**Background**

Families and groups of friends want to cook at the table: each guest melts cheese in a pan of their own while meat and vegetables fry on top. We need an electric raclette grill for eight, with a grill plate and a hot stone side by side. It will sell as a mid-priced household article. Cost matters in every choice, but the grill must not look or feel flimsy.

**Goals**

- Eight guests use their pans at once and independently. Each pan holds at least 50 ml and draws out with less than 5 N.
- Fingers on a pan's grip stay at least 50 mm outside the hot top.
- The top offers at least 500 cm² of cooking surface inside its fat-retaining edges.
- The grill plate is ready within 10 minutes and the stone within 30.
- The heat is adjustable, with an off position and a light that shows when it heats.
- Top and pans come off for washing without tools.

**Constraints**

- Volume: 60,000 a year.
- Size on the table, pans in place and cord aside: at most 460 x 420 mm, and 150 mm high.
- Mass: at most 4.5 kg.
- Supply: earthed household sockets (CEE 7/3), 220 to 240 V, 50/60 Hz, drawing no more than 8 A.
- Each half of the top carries 20 N of food, plus a press of 25 N at any point or 50 N at the middle of an end, without lasting bend or tipping.
- The heat control withstands a 50 N push and a 1 N·m twist.
- Dripping fat must not reach electrical parts.
- The grill must stay safe if its heat control sticks on, and a pull on the cord must not reach a connection.
- IEC 60335-1 and 60335-2-9 apply, as do the European food-contact rules.

---

**Eight pans around one table**

The table space decides the layout first. Eight pans in one row, at a pitch of 100 mm, need 782 mm; the limit is 460. A ring of eight pans 82 mm wide leaves a middle about 99 mm in radius. With the pan, its neck and its grip added, the ring is about 555 mm across. Two rows of four, back to back, fit: 413 mm over the knob and 381 mm over the grips.

The top follows from this rectangle. Plate and stone are each 198 mm square with 1 mm between them. Inside the plate's rim and the stone's groove they give about 520 cm².

**One heater, facing both ways**

The top needs heat from below and the cheese needs it from above. Two heaters would allow separate control, but they must share the 8 A and need a second set of supports and leads. One tubular heater between top and pans does both jobs. At 35 ohm it gives 230²/35 = 1,510 W, and at 240 V it draws 6.9 A.

The heater is a flat serpentine of 6.6 mm tube. The thin plate overheats sooner than the stone, so the inner loop is shorter on its side and only 46% of the hot length lies there. The tube passes 13.7 mm below the plate and 9.4 mm below the stone. Its underside is 22 mm above the pans' rims, which leaves room for heaped cheese.

**Keeping a red-hot tube away from a plastic base**

I expect the sheath to reach about 725 °C. Plastic end walls that carry the top would stand right beside it. So all that is hot forms a metal deck: a stainless tray, two upright brackets and two rails. The deck stands on four phenolic spacers, 40.5 mm tall, in a polypropylene base.

A spacer leaks little heat. Its upper and lower screws end 18 mm apart, so no metal bridges it, and even with 100 K across that gap alone it passes only 0.5 W/mK x 87 mm² / 18 mm x 100 K = 0.24 W. Air enters through 28 slots in the base's floor, about 30 cm² in all, and leaves through a gap of similar area under the tray's rim. A thin baffle on the base stands 2.7 mm inside that rim, which sheds fat outside it.

The base is moulded in a heat-stabilised, flame-retardant grade with 2.2 mm walls and 3° of draft. Four hollow legs joined by arches carry a tub 14.5 mm above the table. Cross ribs tie the spacers' towers to the side walls.

**Carrying the top on two rails**

Brackets and rails are 1.2 mm stainless 430, stamped in progressive dies. The brackets stand in the gaps between pans, near the quarter points, so the rails overhang by 88 mm.

The worst load is a spatula pressed on an outer corner of the stone, which puts 25 N on one rail; 50 N at the middle of an end puts the same on each. With the rail's share of stone and food, the moment is 25 x 88 + 8.5 x 64 = 2,744 N·mm. The rail's section modulus is about 14 mm³, so the stress is 196 MPa. Type 430 yields at about 210 MPa at 200 °C.

The rails' outer lips and upturned ends keep plate and stone from sliding. Neither is fastened, so both lift off.

**Plate and stone**

The plate is 1.2 mm steel, drawn and coated with a sol-gel ceramic. PTFE wears better but lasts only at 260 °C, which the empty plate may pass; the ceramic stands about 400 °C. Cast aluminium would spread the heat better but costs more. The floor lies 5.5 mm below the rim, and eight low curved ribs lift the meat out of the fat. The plate is lifted off by its lower edge, where a plain cut could hurt a hand, so that edge is rounded to 0.4 mm on both sides.

The stone is a bought granite slab, 13.5 mm thick on 5 mm feet. It weighs 1.38 kg and takes about 220 kJ to warm by 200 K, against 47 kJ for the plate. That is why it is ready so much later.

The stone's groove is 14 mm wide and 5 mm deep, and holds about 33 ml. At half that width and depth it would hold only 8 ml, and fat that spills runs towards the red-hot tube.

**Pans that find their place**

Each pan is 0.6 mm drawn and coated steel, 82 x 80 x 13 mm, and holds about 63 ml. Springs or latches would add parts in the hottest place. Instead, two opposite pans share a recess 1 mm deep in the tray, and a plinth between them stops both.

A full pan weighs about 1.3 N. Pulling it up the recess's 30° edge with friction of 0.3 takes 1.3 x tan 47° = 1.4 N.

The handle is glass-filled nylon on a steel tang. Its finger guard ends 59 mm outside the rail.

**Fat and wires**

The tray is 0.5 mm stainless. Its rim is hemmed inward, as the bare edge of so thin a sheet would cut. Holes for the heater's legs and flange, the earth screw and the thermostat bracket's rivets lie on the plinths, 5 mm above the recess floors. The other four holes end in the spacers' blind bores. Each recess holds about 11 ml when empty, but its pans fill most of that.

Fat on the middle plinth could still creep under the heater's flange to the holes for its legs, right above the live terminals. So a 1 mm gasket of graphite on a steel core lies under the flange. It stands the heat there, and as it conducts, it doesn't part the heater from the earthed tray.

**Sensing heat through the tray**

A sensor at the top would react faster, but it needs a capillary thermostat and a tube through the hot zone. I use a bimetal thermostat for 30 to 100 °C in the cool base. An aluminium bracket riveted under the tray brings it heat.

The bracket's tail stands in a pocket of the base, so the base, not the thin tray, takes most of a push on the knob. At 50 N the tail sees 37 N x 8.5 mm / 3.75 mm³ = 84 MPa, against about 145 MPa yield.

A 133 °C thermal fuse sits on the same bracket and cuts the heater's current if the thermostat sticks and the grill overheats. I expect 102 °C there at most in use. The neon lamp lies across the heater, so it glows only while the grill heats.

**Made or bought**

- Moulded: base, handles, knob, cord clamp, and the knob's ABS trim, which is then plated. Spacers are pressed.
- Drawn: tray, plate and pans, with sloped walls and generous radii. The tray's rim is then hemmed and the plate's edge coined round.
- Stamped: brackets, rails, heater flange and thermostat bracket.
- Bought: heater, gasket, stone, thermostat, fuse, lamp, terminal block, cord, feet and fasteners.

**Building the deck first**

1. Rivet the thermostat bracket under the tray, fit the earth screw, and screw brackets and spacers on.
2. Lay the gasket on the middle plinth, lower the heater in with its flange, screw it down and close the claws over its inner runs.
3. Rivet the rails on; fit thermostat and fuse.
4. Fit lamp, feet, cord, clamp and terminal block in the base.
5. Stand the deck on edge behind the base and connect the leads, earth first.
6. Lower the deck; funnels guide spacers and tail. Drive four screws from below.
7. Press on the knob, test, then add pans, plate and stone.

**Check against the brief**

- Size: met, 413 x 381 x 135 mm; the limits are 460 x 420 x 150.
- Mass: met, 3.8 kg of 4.5.
- Supply: met, 6.9 A of 8 at 240 V, through an earthed CEE 7/7 plug.
- Eight pans at once: met; each slides on its own.
- Pan volume: met, 63 ml against 50.
- Pull on a pan: 1.4 N worked out; to be tested.
- Grip distance: met, 59 mm against 50.
- Cooking surface: met, 520 cm² against 500.
- Heating time: I estimate 5 minutes for the plate and 15 to 25 for the stone; to be tested.
- Off position and light: met, by the thermostat and the lamp across the heater.
- Adjustable heat: the knob sets it, but control of the plate isn't shown; its swing is to be measured.
- Washing: met for top and pans. The tray is wiped in place.
- Food and spatula: the rail sees 196 MPa, close to its yield when hot, and the plastic base softens, so lasting bend is to be tested. If any shows, the rails need a deeper section or the base a stiffer grade. Tipping: met; over a long side it takes about 37 N x 80.5 / 18.5 = 160 N, against at most 90 N of press and food on both halves.
- Push and twist on the control: 84 MPa in the bracket under the push; the whole path is to be tested.
- Fat, stuck control, cord pull, electrical and food-contact standards: to be tested.
- Cost and 60,000 a year: not costed, and tool output isn't worked out; both are due before release.
- Sturdy look and feel: to be judged on a sample.

**Weak spots and open tests**

- The empty plate's hottest spot may reach 260 to 290 °C at steady full power, which is to be measured. The ceramic coat stands this but wears sooner than PTFE.
- The thermostat feels the top only through the tray. The plate first heats almost fully at any setting, then swings widely. If it swings too far, the sensor must move nearer the top.
- Leaning on an outer corner with 50 N would bend a rail for good. The brief asks for 25 N there; whether the rails must bear more is to be asked of the buyer.
- The spacers' tops may peak near 200 °C, the limit of their grade. If measurement confirms it, they need a more heat-resistant one.
- The hot base may let the deck sink by about 1.4 mm under food, out of 2 mm below the thermostat bracket's tail.
- A pan drawn out by more than about 15 mm must be held, as its long handle nearly balances it. This stays open: a lighter handle or a support under the tang is to be worked out, and the instructions, still unwritten, must warn of it.
- The stone's groove holds about 33 ml. More would spill towards the red-hot tube and could flare up; whether the groove holds the fat of a meal is to be tested before release.
- The knob's trim relies on glue.

design.py (build123d, millimetres) builds the pieces and their assembly, and ends with product, the parts list, where each made piece names the folder of its shop programs. Its other words: bodies: what moves as one, the first standing still; joins: how the copies of a body hold; joints: a tree, each at 0 in the pose drawn; holds_by: the pair that keeps a setting, or hand, or load; lifts_off: kept on by its weight, or free to be pulled out; flexible: thin and springy; stops: copies that meet at the end of a range; cables: drawn only; order: each copy with the way it comes from, and how far; show: about six seconds of the product at work; set: formed after fitting; comes_out: pulls right out; carries: the load of its use; yearly: how many are made in a year; spec: the ratings, loads, sizes and flows of such a product. Part 1 of 2:

FILE: design.py
"""Raclette grill for eight: grill plate and stone over a tubular heater and eight sliding pans."""
from math import asin, cos, degrees, radians, sin, tan

from build123d import *


LOW = (Align.CENTER, Align.CENTER, Align.MIN)
HIGH = (Align.CENTER, Align.CENTER, Align.MAX)
SIDES = (-1, 1)

# Base: four hollow legs, joined by arches, round a tub
BASE_L, BASE_W, BASE_R, BASE_TOP = 396, 192, 15, 60.5
BAFFLE_T, BAFFLE_H = 1, 4
WALL, DRAFT = 2.2, 3
SOLE_Z, SOLE_R = 0.8, 1.5
ARCH_TOP, ARCH_X, ARCH_Y, ARCH_R, ARCH_LEAN, ARCH_BEVEL = 38, 168.5, 68, 16, 2, 2.5
TUB_L, TUB_W, TUB_Z, TUB_R = 368, 168, 14.5, 9
AXIS_Z, HOUSING_R, HOUSING_BLEND = 24, 22.5, 12
HOUSING_X = 150  # inner end of the knob housing, and of its twin for the cord
DIAL_D, DIAL_DEPTH = 35, 0.6
HUB_HOLE = 15
LAMP_Y, LAMP_Z, LAMP_D, LAMP_BEZEL, LAMP_X = -23, 47, 9, 11, 196.8
TOWER_Y, TOWER_D, TOWER_TOP, TOWER_SEAT, TOWER_BORE, TOWER_PLAY = 72, 14, 40, 30, 9, 0.2
SPACER_D, SPACER_FOOT, SPACER_PILOT, SPACER_DEPTH = 12, 9, 3.2, 12.5  # the pilot is wide, as phenolic is brittle
CROSS_T, LEAD_SLOT, LEAD_DEPTH = 1.2, 2.2, 5  # cross ribs, with slots that hold the leads
POCKET_FOOT, POCKET_FLOOR, POCKET_TOP, POCKET_WALL, POCKET_PLAY = 3.5, 4.5, 13.5, 3, 0.2  # pocket for the thermostat bracket's tail
FUNNEL_H, FUNNEL_ANGLE, LAND = 3, 32, 0.8  # mouths of pocket and towers
VENT_X, VENT_Y, VENT_L, VENT_W, VENT_PITCH, VENTS = 45, 44, 36, 3, 8, 7
PAD_X, PAD_Y, PAD_D, PAD_H, PAD_STEM = 182, 80.5, 12, 1.5, 5
CORD_D, CORD_HOLE, CORD_SQUEEZE, PLUG_D, PLUG_L = 7, 10, 1.5, 37, 48
CLAMP_X, CLAMP_PITCH, CLAMP_L, CLAMP_W, CLAMP_T, CLAMP_BOSS, CLAMP_PILOT = -140, 17, 25, 8, 3.5, 6, 2.4
BLOCK_X, BLOCK_L, BLOCK_H, POLE_PITCH = -66, 19, 14, 13  # terminal block

# Tray
TRAY_Z, TRAY_T, SKIRT_H, TRAY_EDGE, TRAY_LAP = 71, 0.5, 8.5, 2.5, 2.5
HEM_H, EDGE_ROUND = 2.5, 0.4  # the tray's hem; the rounding of its fold and of the grill plate's lower edge
TRAY_L, TRAY_W, TRAY_R = BASE_L + 2 * TRAY_LAP, BASE_W + 2 * TRAY_LAP, BASE_R + TRAY_LAP
SEAT_W, SEAT_L, SEAT_R, SEAT_H, SEAT_SLOPE, SEAT_EDGE = 72.5, 188, 6, 1, 60, 3  # each recess seats two pans and holds their spills
PLINTH_L, PLINTH_W, PLINTH_R, PLINTH_H, PLINTH_EDGE = 60, 32.2, 9, 5, 1.5  # plinths stop the pans, and lift the holes out of the fat
M3_HOLE, M4_HOLE, SCREW_HOLE, RIVET_HOLE = 3.4, 4.5, 4.2, 3.1
M3_WASHER, M4_WASHER, TERMINAL_T = 0.6, 0.8, 0.8  # heights when tight
EARTH_X, FUSE_UP, FUSE_CASE, FUSE_L = -50, 9, 14, 36
SLEEVE_D, SLEEVE_BORE, SLEEVE_L, SLEEVE_SQUEEZE, CLIP_T, CLIP_W = 5, 4, 56, 0.25, 0.5, 10

# Pans
PAN_PITCH, PAN_Y = 100, 52
PAN_XS = [(k - 1.5) * PAN_PITCH for k in range(4)]
PAN_W, PAN_L, PAN_H, PAN_R, PAN_T = 82, 80, 13, 11, 0.6
PAN_RIM, PAN_SLOPE, PAN_FLOOR_R, PAN_MOUTH_R, LIP_H, LIP_R = 3.4, 10, 3, 1.8, 3.5, 1.5
TANG_W, TANG_FLARE, TANG_FREE, TANG_IN = 24, 12, 40, 24.5
BEAD_X, BEAD_W, BEAD_H, BEAD_L = 6.5, 4, 0.7, 32
EYE_W, EYE_L, EYE_R = 8, 5, 1  # the handle's latch snaps into this hole in the tang
PAN_TRAVEL, PAN_RISE = 100, 5.5  # a pan is drawn out a little uphill, over the edge of its recess

# Handle
SOCKET_W, SOCKET_L, SOCKET_H, SOCKET_R, HANDLE_LOW = 31, 25, 8, 3, -3.8
TANG_PLAY, SLOT_DRAFT = 0.3, 0.5
CRUSH_R, CRUSH_X, CRUSH_BITE, CRUSH_LEAD = 1, 8, 0.05, 3  # ribs in the slot that the tang is driven between
LATCH_W, LATCH_L, LATCH_END, LATCH_SLIT, LATCH_PLAY = 6, 17, 19.5, 1.2, 0.2  # part of the socket's floor; it bends by 0.7% strain
HOOK_L, HOOK_LAND, HOOK_CATCH, HOOK_ROOM = 8, 0.8, 0.7, 1
GUARD_W, GUARD_T, GUARD_UP, GUARD_DOWN, GUARD_R = 40, 3.5, 13.5, 2.5, 4.5
GRIP_W, GRIP_L, GRIP_H, GRIP_R, GRIP_WALL = 33, 30, 5.5, 9, 1.8
RIDGES, RIDGE_PITCH, RIDGE_L, RIDGE_W, RIDGE_H = 4, 5, 23, 1.6, 0.3

# Brackets and rails
STRIP_T, BEND_R = 1.2, 1.2
WEB_X, CRANK, CRANK_Z, FOOT_X, FOOT_Y, SCREW_X = 105, 7, 90, 92.5, 83, 98
EAR_X, EAR_Y, EAR_W, SHOULDER_Z = 97, 98, 12, 103
RAIL_Z, RAIL_Y, RAIL_H, RAIL_L, RAIL_T = 115, 101.5, 6, 388, 1.2
RAIL_W, RAIL_DROP = 18.5, 4  # the inner edge is turned down to stiffen the overhang
RAIL_RIVET_X, RAIL_RIVET_Y = 104, 92.5
END_X, END_W, END_H, END_R = 201, 8, 7, 2
CLAW_W, CLAW_ANGLE, CLAW_PLAY = 1.8, 55, 0.5  # closed over the two inner runs, which slide in them
RUN_SLOT = 9.6  # the outer runs lie in open slots, and move out by 0.8 as they warm

TUBE_D, HEATER_Z, RUN_PITCH, LOOP_X = 6.6, 108.5, 52, 140
PLATE_LOOP_X, STONE_LOOP_X, LEG_X, LEG_R, LEG_END, TAB_L = 110, 60, 13, 15, 56, 10
RUN_YS = [(k - 1.5) * RUN_PITCH for k in range(4)]
FLANGE_L, FLANGE_W, FLANGE_R, FLANGE_SCREW_X, LEG_HOLE = 62, 18, 3, 25, 8
FLANGE_COLLAR, FLANGE_BORE, CRIMP_D, GASKET_T = 2, 6.9, 6.3, 1

# Cooking top
TOP_L, TOP_GAP = 198, 1
TOP_X = (TOP_L + TOP_GAP) / 2
PLATE_H, PLATE_T, PLATE_R, PLATE_EDGE, PLATE_RIM, PLATE_DEPTH, PLATE_SLOPE = 16, 1.2, 9, 3.5, 8, 5.5, 35
RIBS, RIB_PITCH, RIB_L, RIB_BOW, RIB_W, RIB_H, RIB_SHIFT = 8, 16, 140, 10, 9, 2.2, -3
STONE_H, STONE_R, GROOVE_IN, GROOVE_W, GROOVE_H = 18.5, 4, 16, 14, 5
STONE_FOOT_L, STONE_FOOT_W, STONE_FOOT_H = 48, 22, 5

# Knob and thermostat
KNOB_X, KNOB_D, KNOB_H, KNOB_WALL, KNOB_TURN = 197.5, 32, 14.5, 2, 270
TRIM_W, TRIM_H, TRIM_BEVEL, INDEX_W, INDEX_ANGLE = 3, 3, 1.8, 5, 20
SHAFT_D, SHAFT_FLAT, SHAFT_END, SHAFT_GRIP, HUB_D = 6, 4.5, 191.5, 11, 10.5  # 6 mm flatted shaft
HUB_SEAT, HUB_PLAY, SPRING_T, SPRING_BITE = 6, 0.3, 0.4, 0.3  # the knob's clip and its seat
STAT_X, STAT_L, STAT_W, STACK_UP = 158.5, 18, 14, 20
HANGER_T, HANGER_W, HANGER_FOOT, HANGER_END, HANGER_RIVETS = 1.5, 27, 33, 6.5, (132, 149)
TAIL_W, TAIL_L, TAIL_LEAD, PEG_D, PEG_H, PEG_Y, PEG_Z = 10, 8.5, 1.5, 3, 0.8, 8.7, 26

EYE_Y = -PAN_L / 2 - TANG_FREE - LATCH_END - LATCH_PLAY + EYE_L / 2
HOOK_Z = LIP_H / 2 - PAN_T + HOOK_CATCH
HUB_END = SHAFT_END - SHAFT_GRIP - KNOB_X
UNDER_Z = TRAY_Z - TRAY_T
FLOOR_Z = TUB_Z + WALL
PLINTH_Z = TRAY_Z - SEAT_H + PLINTH_H
FLANGE_Z = PLINTH_Z + GASKET_T
HANGER_Z = PLINTH_Z - TRAY_T
TERMINAL_Z = HANGER_Z - M4_WASHER - TERMINAL_T
PLINTHS = [(PAN_XS[0], PLINTH_L), (0, PAN_PITCH + PLINTH_L), (PAN_XS[-1], PLINTH_L)]
TOWERS = [(i * SCREW_X, j * TOWER_Y) for i in SIDES for j in SIDES]
FLANGE_SCREWS = [(i * FLANGE_SCREW_X, 0) for i in SIDES]
CLAMP_SCREWS = [(x, j * pitch / 2) for x, pitch in ((CLAMP_X, CLAMP_PITCH), (BLOCK_X, POLE_PITCH)) for j in SIDES]
CLAMP_Z = AXIS_Z + (CORD_D - CORD_SQUEEZE) / 2
PLINTH_HOLES = [(M4_HOLE, EARTH_X), *[(RIVET_HOLE, x) for x in HANGER_RIVETS],
                *[(d, i * x) for d, x in ((LEG_HOLE, LEG_X), (M3_HOLE, FLANGE_SCREW_X)) for i in SIDES]]
TRAY_HOLES = [(SCREW_HOLE, (x, y, 0)) for x, y in TOWERS] + [(d, (x, 0, PLINTH_Z - TRAY_Z)) for d, x in PLINTH_HOLES]
# middle line of the bracket, from the foot to the ears
BRACKET_LINE = [(FOOT_X, TRAY_Z + STRIP_T / 2), (WEB_X, TRAY_Z + STRIP_T / 2), (WEB_X, CRANK_Z), (WEB_X + CRANK, CRANK_Z),
                (WEB_X + CRANK, RAIL_Z - STRIP_T / 2), (EAR_X, RAIL_Z - STRIP_T / 2)]
SLANT_Z = CRANK_Z + 3
NOTCH_R, NOTCH_Z = TUBE_D / 2 + CLAW_PLAY, HEATER_Z + CLAW_PLAY
INNER_RUNS, OUTER_RUNS = RUN_YS[1:3], RUN_YS[::3]
CLAW_L = radians(CLAW_ANGLE) * (NOTCH_R + CLAW_W / 2)


def wall_x(z):
    """The outside of the base's end wall at height z."""
    return BASE_L / 2 - (BASE_TOP - z) * tan(radians(DRAFT))


def basin(length, width, radius, top, depth, slope):
    """A rounded block that narrows downward from the height top."""
    with BuildPart() as block:
        with BuildSketch():
            RectangleRounded(length, width, radius)
        extrude(amount=depth, taper=slope)
    return Pos(Z=top) * Rot(X=180) * block.part


def top_edges(part):
    return part.edges().group_by(Axis.Z)[-1]


def low_edges(part):
    return part.edges().group_by(Axis.Z)[0]


def cap_radius(width, height):
    """Radius of the arc that is so wide and so high."""
    return width ** 2 / (8 * height) + height / 2


def base_form(skin):
    """The solid base, less a skin: 0 gives its outside, WALL the room in it."""
    lean, top, r = tan(radians(ARCH_LEAN)), ARCH_TOP + skin, HOUSING_R - skin
    with BuildPart() as form:
        add(basin(BASE_L - 2 * skin, BASE_W - 2 * skin, BASE_R - skin, BASE_TOP, BASE_TOP - SOLE_Z - skin, DRAFT))
        # two arches in each end, with the round housing between them
        with BuildSketch(Plane.YZ) as ends:
            with BuildLine():
                y, z = r * cos(radians(ARCH_LEAN)), AXIS_Z - r * sin(radians(ARCH_LEAN))
                ThreePointArc((-y, z), (0, AXIS_Z - r), (y, z))
                half = [(y, z), (y + (top - z) * lean, top), (ARCH_Y + skin - top * lean, top), (ARCH_Y + skin, 0)]
                Polyline(*half, *[(-a, b) for a, b in reversed(half)])
            make_face()
            fillet([v for v in ends.vertices().group_by(Axis.Y)[-1] if abs(v.X) < ARCH_Y / 2], HOUSING_BLEND + skin)
            fillet([v for v in ends.vertices().group_by(Axis.Y)[-1] if abs(v.X) > ARCH_Y - 5], ARCH_R + skin)
        extrude(amount=BASE_L, both=True, mode=Mode.SUBTRACT)
        # one long arch in each side
        with BuildSketch(Plane.XZ.offset(ARCH_Y / 2), Plane.XZ.offset(-ARCH_Y / 2 - BASE_W)) as sides:
            Trapezoid(2 * (ARCH_X + skin), top, 90 - ARCH_LEAN, align=(Align.CENTER, Align.MIN))
            fillet(sides.vertices().group_by(Axis.Y)[-1], ARCH_R + skin)
        extrude(amount=BASE_W, mode=Mode.SUBTRACT)
        walls = [f for f in form.faces().filter_by(GeomType.PLANE) if abs(f.normal_at().Z + sin(radians(DRAFT))) < 1e-4]
        arches = [e for f in walls for e in f.edges() if e.bounding_box().max.Z < top + 1 and e.center().Z > SOLE_Z + skin + 0.1]
        chamfer(arches, ARCH_BEVEL - 0.6 * skin)
        fillet(low_edges(form), SOLE_R - 0.3 * skin)
        # the tub hangs between the housings
        with BuildSketch(Plane.XZ):
            Trapezoid(2 * (HOUSING_X + skin), top - 5, 90 - DRAFT, align=(Align.CENTER, Align.MIN))
        extrude(amount=ARCH_Y, both=True, mode=Mode.SUBTRACT)
        with BuildPart() as tub:
            add(basin(TUB_L - 2 * skin, TUB_W - 2 * skin, BASE_R - skin, top + 1, top + 1 - TUB_Z - skin, DRAFT))
            fillet(low_edges(tub), TUB_R - skin)
    return form.part


def tower_hollows():
    """The towers are cored from below, for the heads of their screws."""
    with BuildPart() as hollows:
        with BuildSketch(Plane.XY.offset(TOWER_SEAT - WALL)), Locations(*TOWERS):
            Circle(TOWER_BORE / 2)
        extrude(amount=TUB_Z + WALL - TOWER_SEAT, taper=-1.5)
    return hollows.part


def pilot_hole(d, depth):
    """Cores a drafted hole for a tapping screw below each current location."""
    Cone(d / 2 - depth * tan(radians(0.6)), d / 2, depth, align=HIGH, mode=Mode.SUBTRACT)


def make_base():
    with BuildPart() as base:
        add(base_form(0))
        add(base_form(WALL), mode=Mode.SUBTRACT)
        # baffle; warm air leaves between it and the tray's skirt
        for skin, taper, mode in ((WALL - BAFFLE_T, 1, Mode.ADD), (WALL, -1, Mode.SUBTRACT)):
            with BuildSketch(Plane.XY.offset(BASE_TOP)):
                RectangleRounded(BASE_L - 2 * skin, BASE_W - 2 * skin, BASE_R - skin)
            extrude(amount=BAFFLE_H, taper=taper, mode=mode)
        # two cross ribs tie the towers to the side walls, which carry the deck to the legs
        with BuildPart(mode=Mode.PRIVATE) as rib:
            with BuildSketch(Plane.XY.offset(TOWER_TOP)):
                Rectangle(CROSS_T, TUB_W - 1.5 * WALL)
            extrude(amount=TUB_Z + WALL / 2 - TOWER_TOP, taper=-0.5)
            chamfer(low_edges(rib).filter_by(Axis.X), TUB_R / 2)
            with BuildSketch(Plane.YZ), Locations((0, TOWER_TOP)), GridLocations(POLE_PITCH, 0, 3, 1):
                Trapezoid(LEAD_SLOT + 0.2, LEAD_DEPTH, 89, rotation=180, align=(Align.CENTER, Align.MIN))
            extrude(amount=CROSS_T, both=True, mode=Mode.SUBTRACT)
        with GridLocations(2 * SCREW_X, 0, 2, 1):
            add(rib.part)
        # towers, whose sockets catch the spacers and centre the deck before the bracket's tail reaches its pocket
        with BuildSketch(Plane.XY.offset(TOWER_TOP)), Locations(*TOWERS):
            Circle(TOWER_D / 2)
        extrude(amount=FLOOR_Z - TOWER_TOP, taper=-1)
        throat = SPACER_FOOT / 2 + 2 * TOWER_PLAY
        with Locations(*[(x, y, TOWER_TOP) for x, y in TOWERS]):
            Cone(throat, TOWER_D / 2 - LAND, FUNNEL_H, align=HIGH, mode=Mode.SUBTRACT)
            with Locations((0, 0, -FUNNEL_H)):
                Cone(throat - TOWER_PLAY, throat, TOWER_TOP - FUNNEL_H - TOWER_SEAT, align=HIGH, mode=Mode.SUBTRACT)
            Hole(SCREW_HOLE / 2)
        add(tower_hollows(), mode=Mode.SUBTRACT)
        # pocket that takes the knob's push, pull and torque off the tray
        for z, grow, taper, mode in ((POCKET_FOOT, POCKET_WALL, 0.6, Mode.ADD), (POCKET_FLOOR, POCKET_PLAY, -1, Mode.SUBTRACT),
                                     (POCKET_TOP - FUNNEL_H, POCKET_PLAY, -FUNNEL_ANGLE, Mode.SUBTRACT)):
            with BuildSketch(Plane.XY.offset(z)):
                with Locations((STAT_X - HANGER_T / 2, 0)):
                    Rectangle(HANGER_T + 2 * grow, TAIL_W + 2 * grow)
            extrude(amount=POCKET_TOP - z, taper=taper, mode=mode)
        # saddle for the cord, bosses for its clamp and the terminal block
        with BuildSketch(Plane.XY.offset(FLOOR_Z)):
            with Locations((CLAMP_X, 0)):
                Rectangle(0.7 * WALL, CLAMP_PITCH)
        extrude(amount=CLAMP_Z - CORD_D + CORD_SQUEEZE - FLOOR_Z, taper=1)
        with Locations(*[(x, y, CLAMP_Z) for x, y in CLAMP_SCREWS]):
            Cone(CLAMP_BOSS / 2 + 0.2, CLAMP_BOSS / 2, CLAMP_Z - FLOOR_Z, align=HIGH)
            pilot_hole(CLAMP_PILOT, CLAMP_Z - FLOOR_Z + 0.3 * WALL)
        # vents
        with BuildSketch(Plane.XY.offset(TUB_Z)):
            with GridLocations(2 * VENT_X, 2 * VENT_Y, 2, 2), GridLocations(VENT_PITCH, 0, VENTS, 1):
                SlotOverall(VENT_L, VENT_W, rotation=90)
        extrude(amount=WALL, mode=Mode.SUBTRACT)
        # seats of the pads
        with GridLocations(2 * PAD_X, 2 * PAD_Y, 2, 2):
            Cylinder(PAD_D / 2 + 0.3, PAD_H, align=LOW, mode=Mode.SUBTRACT)
            Cylinder(PAD_STEM / 2, SOLE_Z + WALL, align=LOW, mode=Mode.SUBTRACT)
        # knob recess, lamp seat and cord hole
        with Locations(Location((wall_x(AXIS_Z) - DIAL_DEPTH, 0, AXIS_Z), (0, 90 + DRAFT, 0))):
            Cone(DIAL_D / 2 - 0.3, DIAL_D / 2 + 0.3, 2 * DIAL_DEPTH, align=LOW, mode=Mode.SUBTRACT)
        with Locations(Plane.YZ.offset(LAMP_X)), Locations((LAMP_Y, LAMP_Z)):
            Cylinder(LAMP_BEZEL / 2 + 0.2, 2, align=LOW, mode=Mode.SUBTRACT)
            Cylinder(LAMP_D / 2, 3, align=HIGH, mode=Mode.SUBTRACT)
        for side, d in ((1, HUB_HOLE), (-1, CORD_HOLE)):
            with Locations((side * wall_x(AXIS_Z), 0, AXIS_Z)):
                Cylinder(d / 2, 8, rotation=(0, 90, 0), mode=Mode.SUBTRACT)
    return base.part


def tray_form(skin):
    """All that lies a skin below the tray's upper face."""
    with BuildPart() as form:
        with BuildSketch(Plane.XY.offset(-SKIRT_H)):
            RectangleRounded(TRAY_L - 2 * skin, TRAY_W - 2 * skin, TRAY_R - skin)
        extrude(amount=SKIRT_H - skin, taper=2)
        fillet(top_edges(form), TRAY_EDGE - skin)
        grow = skin * tan(radians(45 - SEAT_SLOPE / 2))
        with Locations(*[(x, 0) for x in PAN_XS]):
            add(basin(SEAT_W + 2 * grow, SEAT_L + 2 * grow, SEAT_R + grow, -skin, SEAT_H, SEAT_SLOPE), mode=Mode.SUBTRACT)
        fillet(form.faces().filter_by(Plane.XY).group_by(Axis.Z)[1].edges(), SEAT_EDGE + skin)
        fillet([e for w in form.faces().sort_by(Axis.Z)[-1].inner_wires() for e in w.edges()], SEAT_EDGE - skin)
        # the plinths' walls are as steep as the pans', so a pan that is pushed home can't climb them
        shrink = skin * tan(radians(45 - PAN_SLOPE / 2))
        with BuildSketch(Plane.XY.offset(PLINTH_Z - TRAY_Z - skin)):
            for x, length in PLINTHS:
                with Locations((x, 0)):
                    RectangleRounded(length - 2 * shrink, PLINTH_W - 2 * shrink, PLINTH_R - shrink)
        extrude(amount=-PLINTH_H - SEAT_H, taper=-PAN_SLOPE)
        fillet(form.edges(Select.NEW), PLINTH_EDGE - TRAY_T + skin)
        fillet(top_edges(form), PLINTH_EDGE - skin)
    return form.part


def make_tray():
    with BuildPart() as tray:
        add(tray_form(0))
        # the rim is hemmed inward: it is twice as thick, and its cut edge lies out of reach
        with BuildPart(mode=Mode.PRIVATE) as room:
            add(tray_form(TRAY_T))
            split(bisect_by=Plane.XY.offset(HEM_H - SKIRT_H), keep=Keep.TOP)
        add(room.part, mode=Mode.SUBTRACT)
        with BuildSketch(Plane.XY.offset(-SKIRT_H)):
            RectangleRounded(TRAY_L - 4 * TRAY_T, TRAY_W - 4 * TRAY_T, TRAY_R - 2 * TRAY_T)
        extrude(amount=HEM_H + 1, taper=2, mode=Mode.SUBTRACT)
        fillet(low_edges(tray), EDGE_ROUND)
        with BuildSketch():
            for d, (x, y, _) in TRAY_HOLES:
                with Locations((x, y)):
                    Circle(d / 2)
        extrude(amount=PLINTH_H, both=True, mode=Mode.SUBTRACT)
    return tray.part

def pan_form(skin):
    """All that lies a skin below the pan's upper face; the tang runs on past its end."""
    reach = PAN_L / 2 + TANG_FREE + TANG_IN + 10
    with BuildPart() as form:
        with BuildSketch(Plane.XY.offset(-5)) as plan:
            RectangleRounded(PAN_W - 2 * skin, PAN_L - 2 * skin, PAN_R - skin)
            Rectangle(TANG_W - 2 * skin, reach - skin, align=(Align.CENTER, Align.MAX))
            fillet([v for v in plan.vertices() if abs(v.X) < TANG_W and v.Y > -PAN_L], TANG_FLARE + skin)
        extrude(amount=PAN_H + 5 - skin)
        fillet(top_edges(form), LIP_R - skin)
        rim = PAN_RIM - skin * tan(radians(45 - PAN_SLOPE / 2))
        add(basin(PAN_W - 2 * rim, PAN_L - 2 * rim, PAN_R - rim, PAN_H - skin, PAN_H - PAN_T, PAN_SLOPE), mode=Mode.SUBTRACT)
        fillet(form.faces().filter_by(Plane.XY).sort_by(Axis.Z)[1].edges(), PAN_FLOOR_R + skin)
        fillet(form.faces().sort_by(Axis.Z)[-1].inner_wires()[0].edges(), PAN_MOUTH_R - skin)
        # two beads stiffen the tang
        r = cap_radius(BEAD_W, BEAD_H)
        with BuildPart(mode=Mode.PRIVATE) as bead:
            with Locations((0, -PAN_L / 2 - TANG_FREE / 2 - 1, PAN_H + BEAD_H - r)):
                Cylinder(r - skin, BEAD_L + 2 * (r - skin), rotation=(90, 0, 0))
            fillet(bead.edges().filter_by(GeomType.CIRCLE), r - skin - 0.2)
        with GridLocations(2 * BEAD_X, 0, 2, 1):
            add(bead.part)
    return form.part

def make_pan():
    with BuildPart() as pan:
        add(pan_form(0))
        add(pan_form(PAN_T), mode=Mode.SUBTRACT)
        # trim the lip and the end of the tang
        with BuildSketch(Plane.XY.offset(PAN_H - LIP_H)):
            Rectangle(4 * PAN_W, 4 * PAN_L)
            RectangleRounded(PAN_W - 3, PAN_L - 3, PAN_R - 1.5, mode=Mode.SUBTRACT)
        extrude(amount=-2 * PAN_H, mode=Mode.SUBTRACT)
        split(bisect_by=Plane.XZ.offset(PAN_L / 2 + TANG_FREE + TANG_IN), keep=Keep.BOTTOM)
        with BuildSketch(Plane.XY.offset(PAN_H)), Locations((0, EYE_Y)):
            RectangleRounded(EYE_W, EYE_L, EYE_R)
        extrude(amount=-PAN_T, mode=Mode.SUBTRACT)
    return pan.part


def tang_slot():
    with BuildPart() as slot:
        Box(TANG_W + TANG_PLAY, TANG_IN, LIP_H + TANG_PLAY, align=(Align.CENTER, Align.MAX, Align.CENTER))
        Box(LATCH_W + LATCH_SLIT, TANG_IN, HOOK_Z + HOOK_ROOM, align=(Align.CENTER, Align.MAX, Align.MIN))
        draft(slot.faces().filter_by(Axis.Y, reverse=True), Plane.XZ.offset(TANG_IN), SLOT_DRAFT)
        # six ribs grip the tang by its back, its sides and its lips; they taper toward the mouth
        side, level = TANG_W / 2 + CRUSH_R - CRUSH_BITE, LIP_H / 2 + CRUSH_R - CRUSH_BITE
        ribs = [(i * x, z) for i in SIDES for x, z in ((CRUSH_X, level), (side, -PAN_T), (TANG_W / 2 - PAN_T, -level))]
        with Locations(Plane.XZ.offset(CRUSH_LEAD)), Locations(*ribs):
            Cylinder(CRUSH_R, TANG_IN, align=LOW, mode=Mode.SUBTRACT)
            Cone(CRUSH_R / 2, CRUSH_R, CRUSH_LEAD, align=HIGH, mode=Mode.SUBTRACT)
        # the latch's hook, with its ramp toward the mouth
        with BuildSketch(Plane.YZ):
            Polygon((-SOCKET_L, HOOK_Z), (-SOCKET_L, HANDLE_LOW + 1), (HOOK_L - LATCH_END, HANDLE_LOW + 1), (HOOK_LAND - LATCH_END, HOOK_Z), align=None)
        extrude(amount=LATCH_W / 2, both=True, mode=Mode.SUBTRACT)
    return slot.part


def latch_window():
    """It is cored through the socket's floor, and forms the hook's square catch."""
    with BuildPart() as window:
        with BuildSketch(Plane.XY.offset(HANDLE_LOW)), Locations((0, -LATCH_END)):
            Rectangle(LATCH_W + 2 * LATCH_SLIT, SOCKET_L - LATCH_END, align=(Align.CENTER, Align.MAX))
        extrude(amount=HOOK_Z + HOOK_ROOM + 0.1 - HANDLE_LOW, taper=1)
    return window.part


def make_pan_handle():
    """The origin is the middle of the slot's mouth."""
    guard_y, root_y = -SOCKET_L - GUARD_T / 2, -SOCKET_L - GUARD_T
    underside, behind = Plane.XY.offset(HANDLE_LOW), (Align.CENTER, Align.MAX)
    with BuildPart() as handle:
        # socket
        with BuildSketch(Plane.XZ) as section:
            with Locations((0, HANDLE_LOW)):
                Trapezoid(SOCKET_W, SOCKET_H, 88, align=(Align.CENTER, Align.MIN))
            fillet(section.vertices().group_by(Axis.Y)[-1], SOCKET_R)
        extrude(amount=-guard_y)
        # finger guard
        with BuildPart() as guard:
            with Locations((0, guard_y, HANDLE_LOW)):
                Box(GUARD_W, GUARD_T, GUARD_UP, align=LOW)
            draft(guard.faces().filter_by(Axis.Z, reverse=True), underside, 1.5)
            fillet(top_edges(guard).filter_by(Axis.Y), GUARD_R)
            fillet(top_edges(guard).filter_by(Axis.X), 0.8)
            extrude(guard.faces().sort_by(Axis.Z)[0], GUARD_DOWN)
            chamfer(low_edges(guard), 0.5)
        # grip, cored from below and ridged on top
        with BuildPart() as grip:
            with BuildSketch(underside) as plan:
                with Locations((0, guard_y)):
                    Rectangle(GRIP_W, GRIP_L + GUARD_T / 2, align=behind)
                fillet(plan.vertices().group_by(Axis.Y)[0], GRIP_R)
            extrude(amount=GRIP_H, taper=2)
            fillet(top_edges(grip).sort_by(Axis.Y)[:-1], 1)
            with BuildSketch(underside) as hollow:
                with Locations((0, root_y - 0.5)):
                    Rectangle(GRIP_W - 2 * GRIP_WALL, GRIP_L - GRIP_WALL - 0.5, align=behind)
                fillet(hollow.vertices().group_by(Axis.Y)[0], GRIP_R - GRIP_WALL)
            extrude(amount=GRIP_H - GRIP_WALL, taper=2, mode=Mode.SUBTRACT)
        with BuildSketch(underside.offset(GRIP_H)):
            with Locations((0, root_y - 0.4 * GRIP_L)), GridLocations(0, RIDGE_PITCH, 1, RIDGES):
                SlotOverall(RIDGE_L, RIDGE_W)
        extrude(amount=RIDGE_H, taper=30)
        # slot for the tang; a window and two slits free the latch
        add([tang_slot(), latch_window()], mode=Mode.SUBTRACT)
        with BuildSketch(underside), Locations((0, LATCH_L - LATCH_END)), GridLocations(LATCH_W + LATCH_SLIT, 0, 2, 1):
            Rectangle(LATCH_SLIT, LATCH_L + 1, align=behind)
        extrude(amount=-HANDLE_LOW, mode=Mode.SUBTRACT)
    return handle.part


def plate_form(skin):
    """All that lies a skin below the grill plate's upper face."""
    floor = PLATE_H - PLATE_DEPTH
    with BuildPart() as form:
        with BuildSketch():
            RectangleRounded(TOP_L - 2 * skin, TOP_L - 2 * skin, PLATE_R - skin)
        extrude(amount=PLATE_H - skin, taper=1)
        fillet(top_edges(form), PLATE_EDGE - skin)
        rim = PLATE_RIM - skin * tan(radians(45 - PLATE_SLOPE / 2))
        add(basin(TOP_L - 2 * rim, TOP_L - 2 * rim, PLATE_R + PLATE_RIM - rim, PLATE_H - skin, PLATE_DEPTH, PLATE_SLOPE), mode=Mode.SUBTRACT)
        fillet(form.faces().filter_by(Plane.XY).sort_by(Axis.Z)[1].edges(), PLATE_EDGE + skin)
        fillet(form.faces().sort_by(Axis.Z)[-1].inner_wires()[0].edges(), PLATE_EDGE - skin)
        # bowed ribs with round ends
        r, bow_r = cap_radius(RIB_W, RIB_H), cap_radius(RIB_L, RIB_BOW)
        half = degrees(asin(RIB_L / 2 / bow_r))
        centre = Vector(bow_r - RIB_BOW + RIB_SHIFT, 0, floor + RIB_H - r)
        with BuildPart(mode=Mode.PRIVATE) as rib:
            with BuildSketch(Plane.XZ.rotated((0, 0, -half))):
                with Locations((-bow_r, 0)):
                    Circle(r - skin)
            revolve(axis=Axis.Z, revolution_arc=2 * half)
            with PolarLocations(bow_r, 2, 180 - half, 4 * half):
                Sphere(r - skin, rotation=(90, 0, 0))
        with Locations(centre), GridLocations(RIB_PITCH, 0, RIBS, 1):
            add(rib.part)
    return form.part


def make_grill_plate():
    with BuildPart() as plate:
        add(plate_form(0))
        add(plate_form(PLATE_T), mode=Mode.SUBTRACT)
        fillet(low_edges(plate), EDGE_ROUND)
    return plate.part


def bent_strip(points, thickness, radius):
    """The section of a strip that is bent along these points of its middle line."""
    with BuildSketch() as section:
        with BuildLine() as middle:
            FilletPolyline(*points, radius=radius + thickness / 2)
        for side in (Side.LEFT, Side.RIGHT):
            add(Face(middle.wire().offset_2d(thickness / 2, side=side, closed=True)))
    return section.sketch


def make_bracket(closed=True):
    """closed: with its claws bent over the heater; else as stamped."""
    web = Plane.YZ.offset(WEB_X + CRANK - STRIP_T / 2)
    with BuildPart() as bracket:
        with BuildSketch(Plane.XZ):
            add(bent_strip(BRACKET_LINE, STRIP_T, BEND_R))
        extrude(amount=EAR_Y, both=True)
        with BuildSketch(Plane.YZ):
            half = [(FOOT_Y, TRAY_Z), (FOOT_Y, SLANT_Z), (EAR_Y, SHOULDER_Z), (EAR_Y, RAIL_Z), (EAR_Y - EAR_W, RAIL_Z), (EAR_Y - EAR_W, NOTCH_Z)]
            Polygon(*half, *[(-y, z) for y, z in reversed(half)], align=None)
        extrude(amount=2 * WEB_X, mode=Mode.INTERSECT)
        with BuildSketch(mode=Mode.PRIVATE) as claws:
            if closed:
                with BuildLine():
                    back = CenterArc((0, 0), NOTCH_R + CLAW_W, 0, CLAW_ANGLE)
                    Polyline(back @ 1, (0, 0), back @ 0)
                make_face()
            else:
                with Locations((NOTCH_R, 0)):
                    Rectangle(CLAW_W, CLAW_L, align=Align.MIN)
            mirror(about=Plane.YZ)
        notches = [(y, NOTCH_Z) for y in INNER_RUNS]
        with BuildSketch(web), Locations(*notches):
            add(claws.sketch)
        extrude(amount=STRIP_T, dir=(1, 0, 0))
        with Locations(web), Locations(*notches):
            Cylinder(NOTCH_R, STRIP_T, rotation=(0, 0, 90), align=LOW, mode=Mode.SUBTRACT)
        with BuildSketch(web), Locations(*[(y, NOTCH_Z) for y in OUTER_RUNS]):
            SlotOverall(RUN_SLOT, 2 * NOTCH_R)
        extrude(amount=STRIP_T, mode=Mode.SUBTRACT)
        for d, x, y, z in ((RIVET_HOLE, RAIL_RIVET_X, RAIL_RIVET_Y, RAIL_Z), (SCREW_HOLE, SCREW_X, TOWER_Y, TRAY_Z)):
            with Locations(*[(x, j * y, z) for j in SIDES]):
                Hole(d / 2, 5)
    return bracket.part


def make_rail():
    """The origin is under the middle of the line of rivets; the lip is at -y."""
    mid = RAIL_T / 2
    lip_y, drop_y = RAIL_RIVET_Y - RAIL_Y + mid, RAIL_RIVET_Y - RAIL_Y + RAIL_W - mid
    with BuildPart() as rail:
        with BuildSketch(Plane.YZ):
            add(bent_strip([(lip_y, RAIL_H), (lip_y, mid), (drop_y, mid), (drop_y, -RAIL_DROP)], RAIL_T, RAIL_T))
        extrude(amount=RAIL_L / 2, both=True)
        fillet((top_edges(rail) + low_edges(rail)).filter_by(Axis.Y), END_R)
        with BuildSketch(Plane.XZ):
            add(bent_strip([(mid - END_X, END_H), (mid - END_X, mid), (END_X - mid, mid), (END_X - mid, END_H)], RAIL_T, RAIL_T))
        extrude(amount=END_W / 2, both=True)
        fillet(top_edges(rail).filter_by(Axis.X), END_R)
        with GridLocations(2 * RAIL_RIVET_X, 0, 2, 1):
            Hole(RIVET_HOLE / 2)
    return rail.part


def make_heater_flange(neck=CRIMP_D):
    """The collars are drawn to FLANGE_BORE, slip over the legs, and are then crimped into them."""
    with BuildPart() as flange:
        with BuildSketch():
            RectangleRounded(FLANGE_L, FLANGE_W, FLANGE_R)
        extrude(amount=STRIP_T)
        with BuildPart(mode=Mode.PRIVATE) as collar:
            with BuildSketch(Plane.XZ):
                inside = [(FLANGE_BORE / 2, STRIP_T), (neck / 2, STRIP_T + FLANGE_COLLAR / 3), (neck / 2, STRIP_T + FLANGE_COLLAR)]
                Polygon(*[(r + STRIP_T / 2, z) for r, z in inside], *reversed(inside), align=None)
            revolve(axis=Axis.Z)
        with GridLocations(2 * LEG_X, 0, 2, 1):
            Hole(FLANGE_BORE / 2)
            add(collar.part)
        with Locations(*FLANGE_SCREWS):
            Hole(M3_HOLE / 2)
    return flange.part


def make_thermostat_bracket():
    """It leads the tray's heat to thermostat and fuse; the origin is where the planes of tray and thermostat meet."""
    mid = HANGER_T / 2
    with BuildPart() as hanger:
        with BuildSketch(Plane.XZ):
            add(bent_strip([(-HANGER_FOOT, -mid), (-mid, -mid), (-mid, HANGER_END - HANGER_Z)], HANGER_T, HANGER_T))
        extrude(amount=HANGER_W / 2, both=True)
        # the tail stands in the base's pocket
        with BuildSketch(Plane.YZ), Locations((0, HANGER_END - HANGER_Z)):
            half = [(TAIL_W / 2 - TAIL_LEAD, 0), (TAIL_W / 2, TAIL_LEAD), (TAIL_W / 2, TAIL_L), (HANGER_W, TAIL_L), (HANGER_W, HANGER_Z)]
            Polygon(*half, *[(-y, z) for y, z in reversed(half)], align=None)
        extrude(amount=-HANGER_FOOT, mode=Mode.INTERSECT)
        # two half-sheared pegs keep the thermostat from turning about its screw
        for x, mode in ((0, Mode.ADD), (-HANGER_T, Mode.SUBTRACT)):
            with Locations(Plane.YZ.offset(x)), Locations(*[(j * PEG_Y, PEG_Z - HANGER_Z) for j in SIDES]):
                Cylinder(PEG_D / 2, PEG_H, align=LOW, mode=mode)
        with Locations(*[(x - STAT_X, 0) for x in HANGER_RIVETS]):
            Hole(RIVET_HOLE / 2)
        with Locations(Plane.YZ), Locations((0, AXIS_Z + STACK_UP - HANGER_Z)):
            Hole(M4_HOLE / 2)
    return hanger.part


def shaft_section(d):
    """The section of the 6 mm flatted shaft, or of its bore."""
    with BuildSketch() as section:
        Circle(d / 2)
        with Locations((SHAFT_FLAT - SHAFT_D + d / 2, 0)):
            Rectangle(d, d, align=(Align.MIN, Align.CENTER), mode=Mode.SUBTRACT)
    return section.sketch


def knob_rim():
    """The bevelled ring round the knob's face."""
    with BuildPart() as rim:
        with Locations((0, 0, KNOB_H)):
            Cone(KNOB_D / 2 - 0.2, KNOB_D / 2 - 0.3, TRIM_H, align=HIGH)
        chamfer(top_edges(rim), TRIM_BEVEL)
        Hole(KNOB_D / 2 - TRIM_W)
    return rim.part


def make_knob():
    """The origin is the middle of its open end; the index points to -x."""
    r, face_r, shoulder, roof = KNOB_D / 2, KNOB_D / 2 - TRIM_W, KNOB_H - TRIM_H, KNOB_H - KNOB_WALL
    seat = HUB_END + HUB_SEAT
    with BuildPart() as knob:
        with BuildSketch(Plane.XZ) as section:
            Polygon((r - KNOB_WALL, 0), (r, 0), (r - 0.2, shoulder), (face_r, shoulder), (face_r, KNOB_H), (0, KNOB_H), (0, HUB_END),
                    (HUB_D / 2, HUB_END), (HUB_D / 2 + 0.3, roof), (face_r - KNOB_WALL - 0.1, roof), (face_r - KNOB_WALL, shoulder - KNOB_WALL),
                    (r - KNOB_WALL - 0.2, shoulder - KNOB_WALL), align=None)
            fillet([v for v in section.vertices() if v.Y in (roof, shoulder - KNOB_WALL)], 0.7)
        revolve(axis=Axis.Z)
        with BuildPart():
            add(knob_rim())
            Box(KNOB_D, INDEX_W, 2 * KNOB_H, align=(Align.MAX, Align.CENTER, Align.MIN), mode=Mode.INTERSECT)
        # the hub holds the clip, and behind it guides the shaft's end
        for d, z0, z1, taper in ((SHAFT_D + 2 * SPRING_T, HUB_END, seat, 0), (SHAFT_D + HUB_PLAY, seat, roof, 0.6)):
            with BuildSketch(Plane.XY.offset(z0)):
                add(shaft_section(d))
            extrude(amount=z1 - z0, taper=taper, mode=Mode.SUBTRACT)
    return knob.part


def make_knob_trim():
    with BuildPart() as trim:
        add(knob_rim())
        Box(KNOB_D, INDEX_W + 0.1, 2 * KNOB_H, align=(Align.MAX, Align.CENTER, Align.MIN), mode=Mode.SUBTRACT)
    return trim.part


def make_spacer():
    """It takes a screw in each end; the two don't meet, so no metal leads the tray's heat (160 to 185 C here) into the base."""
    height = UNDER_Z - TOWER_SEAT
    with BuildPart() as spacer:
        Cone(SPACER_FOOT / 2, SPACER_D / 2, height, align=LOW)
        chamfer(low_edges(spacer), 1)
        with Locations(Pos(Z=height), Rot(X=180)):
            pilot_hole(SPACER_PILOT, SPACER_DEPTH)
    return spacer.part


def make_cord_clamp():
    with BuildPart() as clamp:
        with BuildSketch():
            SlotOverall(CLAMP_L, CLAMP_W, rotation=90)
        extrude(amount=CLAMP_T, taper=2)
        with GridLocations(0, CLAMP_PITCH, 1, 2):
            Hole(1.6)
    return clamp.part


# Bought units and standard parts, to their outer sizes

def make_stone():
    r = cap_radius(GROOVE_W, GROOVE_H)
    with BuildPart() as stone:
        with BuildSketch():
            RectangleRounded(TOP_L, TOP_L, STONE_R)
        extrude(amount=STONE_H)
        fillet(top_edges(stone) + low_edges(stone), 1.5)
        with BuildSketch(Plane.XY.offset(STONE_H - GROOVE_H + r), mode=Mode.PRIVATE) as track:
            RectangleRounded(TOP_L - 2 * GROOVE_IN, TOP_L - 2 * GROOVE_IN, GROOVE_W)
        path = track.sketch.wire()
        with BuildSketch(Plane(path @ 0, z_dir=path % 0)):
            Circle(r)
        sweep(path=path, mode=Mode.SUBTRACT)
        # the underside is ground away between four feet
        for plane, foot in ((Plane.XZ, STONE_FOOT_L), (Plane.YZ, STONE_FOOT_W)):
            with BuildSketch(plane):
                RectangleRounded(TOP_L - 2 * foot, 2 * STONE_FOOT_H, 2)
            extrude(amount=TOP_L, both=True, mode=Mode.SUBTRACT)
    return stone.part


def make_heater():
    """A serpentine with two cold legs, each ending in a bead and a 4.8 x 0.8 tab; the origin is on the floor."""
    r, z = RUN_PITCH / 2, HEATER_Z
    front, second, third, back = RUN_YS
    with BuildPart() as heater:
        for side, inner in ((-1, PLATE_LOOP_X), (1, STONE_LOOP_X)):
            leg, outer, inner, bow = side * LEG_X, side * LOOP_X, side * inner, side * r
            with BuildLine() as path:
                FilletPolyline((leg, 0, LEG_END), (leg, 0, z), (leg, front, z), (outer, front, z), radius=LEG_R)
                ThreePointArc((outer, front, z), (outer + bow, front + r, z), (outer, second, z))
                Line((outer, second, z), (inner, second, z))
                ThreePointArc((inner, second, z), (inner - bow, 0, z), (inner, third, z))
                Line((inner, third, z), (outer, third, z))
                ThreePointArc((outer, third, z), (outer + bow, back - r, z), (outer, back, z))
                Line((outer, back, z), (0, back, z))
            with BuildSketch(Plane.XY.offset(LEG_END)), Locations((leg, 0)):
                Circle(TUBE_D / 2)
            sweep(path=path.wire())
            with Locations((leg, 0, LEG_END)):
                Cylinder(2.7, 3, align=HIGH)
                Box(0.8, 4.8, TAB_L, align=HIGH)
        # the necks that the flange's collars press into the legs
        with Locations((0, 0, FLANGE_Z)):
            add(make_heater_flange(), mode=Mode.SUBTRACT)
    return heater.part


def make_thermostat():
    """The shaft lies along z; the stack, with its hollow rivet and two 6.3 x 0.8 tabs, stands beside it at +y. Both tabs point away from the lamp."""
    with BuildPart() as stat:
        for z, t, w in ((0, 1, STAT_W), (6, 0.6, 8), (11, 0.6, 8), (STAT_L - 1.2, 1.2, 16)):
            with BuildSketch(Plane.XY.offset(z)):
                with Locations((0, STACK_UP / 2)):
                    SlotCenterToCenter(STACK_UP, w, rotation=90)
            extrude(amount=t)
        with Locations((0, STACK_UP)):
            Cylinder(6, STAT_L, align=LOW)
            with Locations((10, 0, 4), (10, 0, 13)):
                Box(14, 6.3, 0.8)
            Hole(2.1)
        with Locations((0, 0, STAT_L)):
            Cylinder(4.5, 2, align=LOW)
            Hole(SHAFT_D / 2 + 0.05, 3)
    return stat.part


def make_thermostat_shaft():
    with BuildPart() as shaft:
        with Locations((0, 0, STAT_L - 4)):
            Cylinder(SHAFT_D / 2, SHAFT_END - SHAFT_GRIP - STAT_X - STAT_L + 4, align=LOW)
        with BuildSketch(Plane.XY.offset(SHAFT_END - SHAFT_GRIP - STAT_X)):
            add(shaft_section(SHAFT_D))
        extrude(amount=SHAFT_GRIP)
    return shaft.part


def make_knob_clip():
    """A D-shaped spring with an open seam: its leaf presses on the shaft's flat, and its two barbs bite into the hub."""
    flat, side = SHAFT_FLAT - SHAFT_D / 2, SHAFT_D / 2 + SPRING_T
    with BuildPart() as clip:
        with BuildSketch():
            add(shaft_section(2 * side))
            add(shaft_section(SHAFT_D), mode=Mode.SUBTRACT)
            Rectangle(SHAFT_D, 1, align=(Align.MAX, Align.CENTER), mode=Mode.SUBTRACT)
        extrude(amount=HUB_SEAT)
        with BuildSketch(Plane.XZ):
            Polygon((flat, 1), (flat, HUB_SEAT - 1), (flat - SPRING_BITE, HUB_SEAT / 2), align=None)
        extrude(amount=1.5, both=True)
        with BuildSketch(Plane.YZ):
            Polygon((side - SPRING_T / 2, 2), (side + SPRING_BITE, 2), (side - SPRING_T / 2, HUB_SEAT - 1), align=None)
            mirror(about=Plane.YZ)
        extrude(amount=0.75, both=True)
    return clip.part

def make_terminal_block():
    """Three poles, L, E and N, each with two screws in wells, and a fixing hole between each two."""
    with BuildPart() as block:
        Box(BLOCK_L, 3 * POLE_PITCH, BLOCK_H, align=LOW)
        with Locations((0, 0, BLOCK_H)), GridLocations(0, POLE_PITCH, 1, 2):
            CounterBoreHole(1.6, 3, BLOCK_H - CLAMP_T)
        with Locations((0, 0, BLOCK_H)), GridLocations(BLOCK_L / 2, POLE_PITCH, 2, 3):
            Hole(2.2, 4)
    return block.part


def make_gasket():
    """It keeps fat on the plinth from the holes under the heater's flange."""
    with BuildPart() as gasket:
        with BuildSketch():
            RectangleRounded(FLANGE_L, FLANGE_W, FLANGE_R)
        extrude(amount=GASKET_T)
        for d, x in ((LEG_HOLE, LEG_X), (M3_HOLE, FLANGE_SCREW_X)):
            with GridLocations(2 * x, 0, 2, 1):
                Hole(d / 2)
    return gasket.part


def make_grommet():
    with BuildPart() as grommet:
        Cylinder(CORD_HOLE / 2, WALL, align=HIGH)
        Cylinder(7, 2, align=LOW)
        with Locations((0, 0, -WALL)):
            Cylinder(6.5, 1.5, align=HIGH)
        Hole(CORD_D / 2)
    return grommet.part


def make_pilot_lamp():
    with BuildPart() as lamp:
        Cylinder(LAMP_BEZEL / 2, 1.2, align=LOW)
        fillet(top_edges(lamp), 0.8)
        Cylinder(LAMP_D / 2 - 0.1, 20, align=HIGH)
        with Locations((0, 0, -2.1)):
            Cone(LAMP_D / 2 - 0.1, LAMP_D / 2 + 0.45, 4, align=HIGH)
    return lamp.part

def make_thermal_fuse():
    with BuildPart() as fuse:
        Cylinder(SLEEVE_BORE / 2, FUSE_CASE, rotation=(0, 90, 0))
        Cylinder(0.5, FUSE_L, rotation=(0, 90, 0))
    return fuse.part


def make_sleeve():
    """It insulates the fuse's live case, its leads and their crimps."""
    with BuildPart() as sleeve:
        Cylinder(SLEEVE_D / 2, SLEEVE_L, rotation=(0, 90, 0))
        Cylinder(SLEEVE_BORE / 2, SLEEVE_L, rotation=(0, 90, 0), mode=Mode.SUBTRACT)
    return sleeve.part


def make_fuse_clip():
    """It presses the fuse against the thermostat's bracket, under the thermostat's nut."""
    mid = CLIP_T / 2
    near, far, low = FUSE_UP - SLEEVE_D / 2 - mid, FUSE_UP + SLEEVE_D / 2 + mid, SLEEVE_SQUEEZE - SLEEVE_D - mid
    with BuildPart() as clip:
        with BuildSketch(Plane.YZ):
            add(bent_strip([(-CLIP_W / 2, -mid), (near, -mid), (near, low), (far, low), (far, -1)], CLIP_T, 1))
        extrude(amount=CLIP_W / 2, both=True)
        Hole(M4_HOLE / 2)
    return clip.part


def make_ring_terminal():
    with BuildPart() as ring:
        Cylinder(4, TERMINAL_T, align=LOW)
        Box(9, 4, TERMINAL_T, align=(Align.MAX, Align.CENTER, Align.MIN))
        with Locations((-11, 0, -0.7)):
            Cylinder(2, 6, rotation=(0, 90, 0))
        Hole(2.15)
    return ring.part


def make_plug():
    """CEE 7/7: pins 4.8 at 19; the cord leaves at -z."""
    with BuildPart() as plug:
        Cylinder(PLUG_D / 2, 18, align=HIGH)
        with Locations((0, 0, -18)):
            Cone(6, 16, PLUG_L - 18, align=HIGH)
        with GridLocations(19, 0, 2, 1):
            Cylinder(2.4, 19, align=LOW)
        fillet(top_edges(plug), 2)
    return plug.part


def make_screw(d, length, head_d, head_h, point=0):
    with BuildPart() as screw:
        Cylinder(head_d / 2, head_h, align=LOW)
        fillet(top_edges(screw), 0.6 * head_h)
        with Locations((0, 0, head_h)):
            for turn in (0, 90):
                Box(0.55 * head_d, 0.2 * d, head_h, rotation=(0, 0, turn), mode=Mode.SUBTRACT)
        Cylinder(d / 2, length - point, align=HIGH)
        if point:
            with Locations((0, 0, point - length)):
                Cone(0.1 * d, d / 2, point, align=HIGH)
    return screw.part


def make_nut(d, flats, height):
    with BuildPart() as nut:
        with BuildSketch():
            RegularPolygon(flats / 2, 6, major_radius=False)
            Circle(d / 2, mode=Mode.SUBTRACT)
        extrude(amount=height)
    return nut.part


def make_rivet():
    grip = TRAY_T + HANGER_T
    with BuildPart() as rivet:
        with BuildSketch(Plane.XZ):
            with BuildLine():
                TangentArc((0, 1.8), (2.6, 0), tangent=(1, 0))
                Polyline((2.6, 0), (1.5, 0), (1.5, -grip), (2.6, -grip))
                TangentArc((0, -grip - 1.8), (2.6, -grip), tangent=(1, 0))
                Line((0, -grip - 1.8), (0, 1.8))
            make_face()
        revolve(axis=Axis.Z)
    return rivet.part


def make_blind_rivet():
    """As set; the bulb hangs under the bracket's ear."""
    with BuildPart() as rivet:
        Cylinder(3, 1, align=LOW)
        fillet(top_edges(rivet), 0.8)
        Cylinder(1.5, RAIL_T + STRIP_T, align=HIGH)
        with Locations((0, 0, -RAIL_T - STRIP_T)):
            Cylinder(2.1, 3, align=HIGH)
        fillet(low_edges(rivet), 1.5)
    return rivet.part


def make_toothed_washer(d, height):
    with BuildPart() as washer:
        Cylinder(d, height, align=HIGH)
        Hole(0.54 * d)
    return washer.part


def make_foot_pad():
    """A push-in rubber foot; its barb opens inside the leg."""
    with BuildPart() as pad:
        Cylinder(PAD_D / 2, PAD_H, align=LOW)
        Cylinder(PAD_STEM / 2, SOLE_Z + WALL, align=LOW)
        with Locations((0, 0, SOLE_Z + WALL)):
            Cone(PAD_STEM / 2 + 0.7, PAD_STEM / 2 - 0.7, 3, align=LOW)
    return pad.part


PANS = [Pos(x, j * PAN_Y, TRAY_Z - SEAT_H) * Rot(Z=90 + 90 * j) for j in SIDES for x in PAN_XS]
ON_TANG = Pos(0, -PAN_L / 2 - TANG_FREE, PAN_H - LIP_H / 2)
ALONG_X = Plane.YZ.location
ON_SHAFT = Pos(0, 0, AXIS_Z) * ALONG_X * Rot(Z=INDEX_ANGLE)
ON_STACK = Pos(STAT_X - HANGER_T, 0, AXIS_Z + STACK_UP) * ALONG_X
ON_FUSE = ON_STACK * Pos(0, FUSE_UP, (SLEEVE_SQUEEZE - SLEEVE_D) / 2)
# the faces that the M4 nuts clamp: on the fuse clip, and under the earth terminal
M4_SEATS = [ON_STACK * Pos(Z=-CLIP_T), Pos(EARTH_X, 0, TERMINAL_Z)]
TRAY_SCREWS = [Pos(x, y, z) * Rot(X=turn) for z, turn in ((TRAY_Z + STRIP_T, 0), (TOWER_SEAT - WALL, 180)) for x, y in TOWERS]
PLUG_AT = (-130, 150, PLUG_D / 2)

if __name__ == "__main__":
    pan, handle, bracket, rail, spacer = make_pan(), make_pan_handle(), make_bracket(), make_rail(), make_spacer()
    m3_screw, m3_nut, m4_nut = make_screw(3, 8, 5.6, 2.4), make_nut(3, 5.5, 2.4), make_nut(4, 7, 3.2)
    m3_washer, m4_washer = make_toothed_washer(3, M3_WASHER), make_toothed_washer(4, M4_WASHER)
    tray_screw, clamp_screw = make_screw(3.5, 13, 6.6, 2.9, 2.8), make_screw(2.9, 13, 5.5, 2.4, 2.3)
    rivet, blind_rivet, pad = make_rivet(), make_blind_rivet(), make_foot_pad()
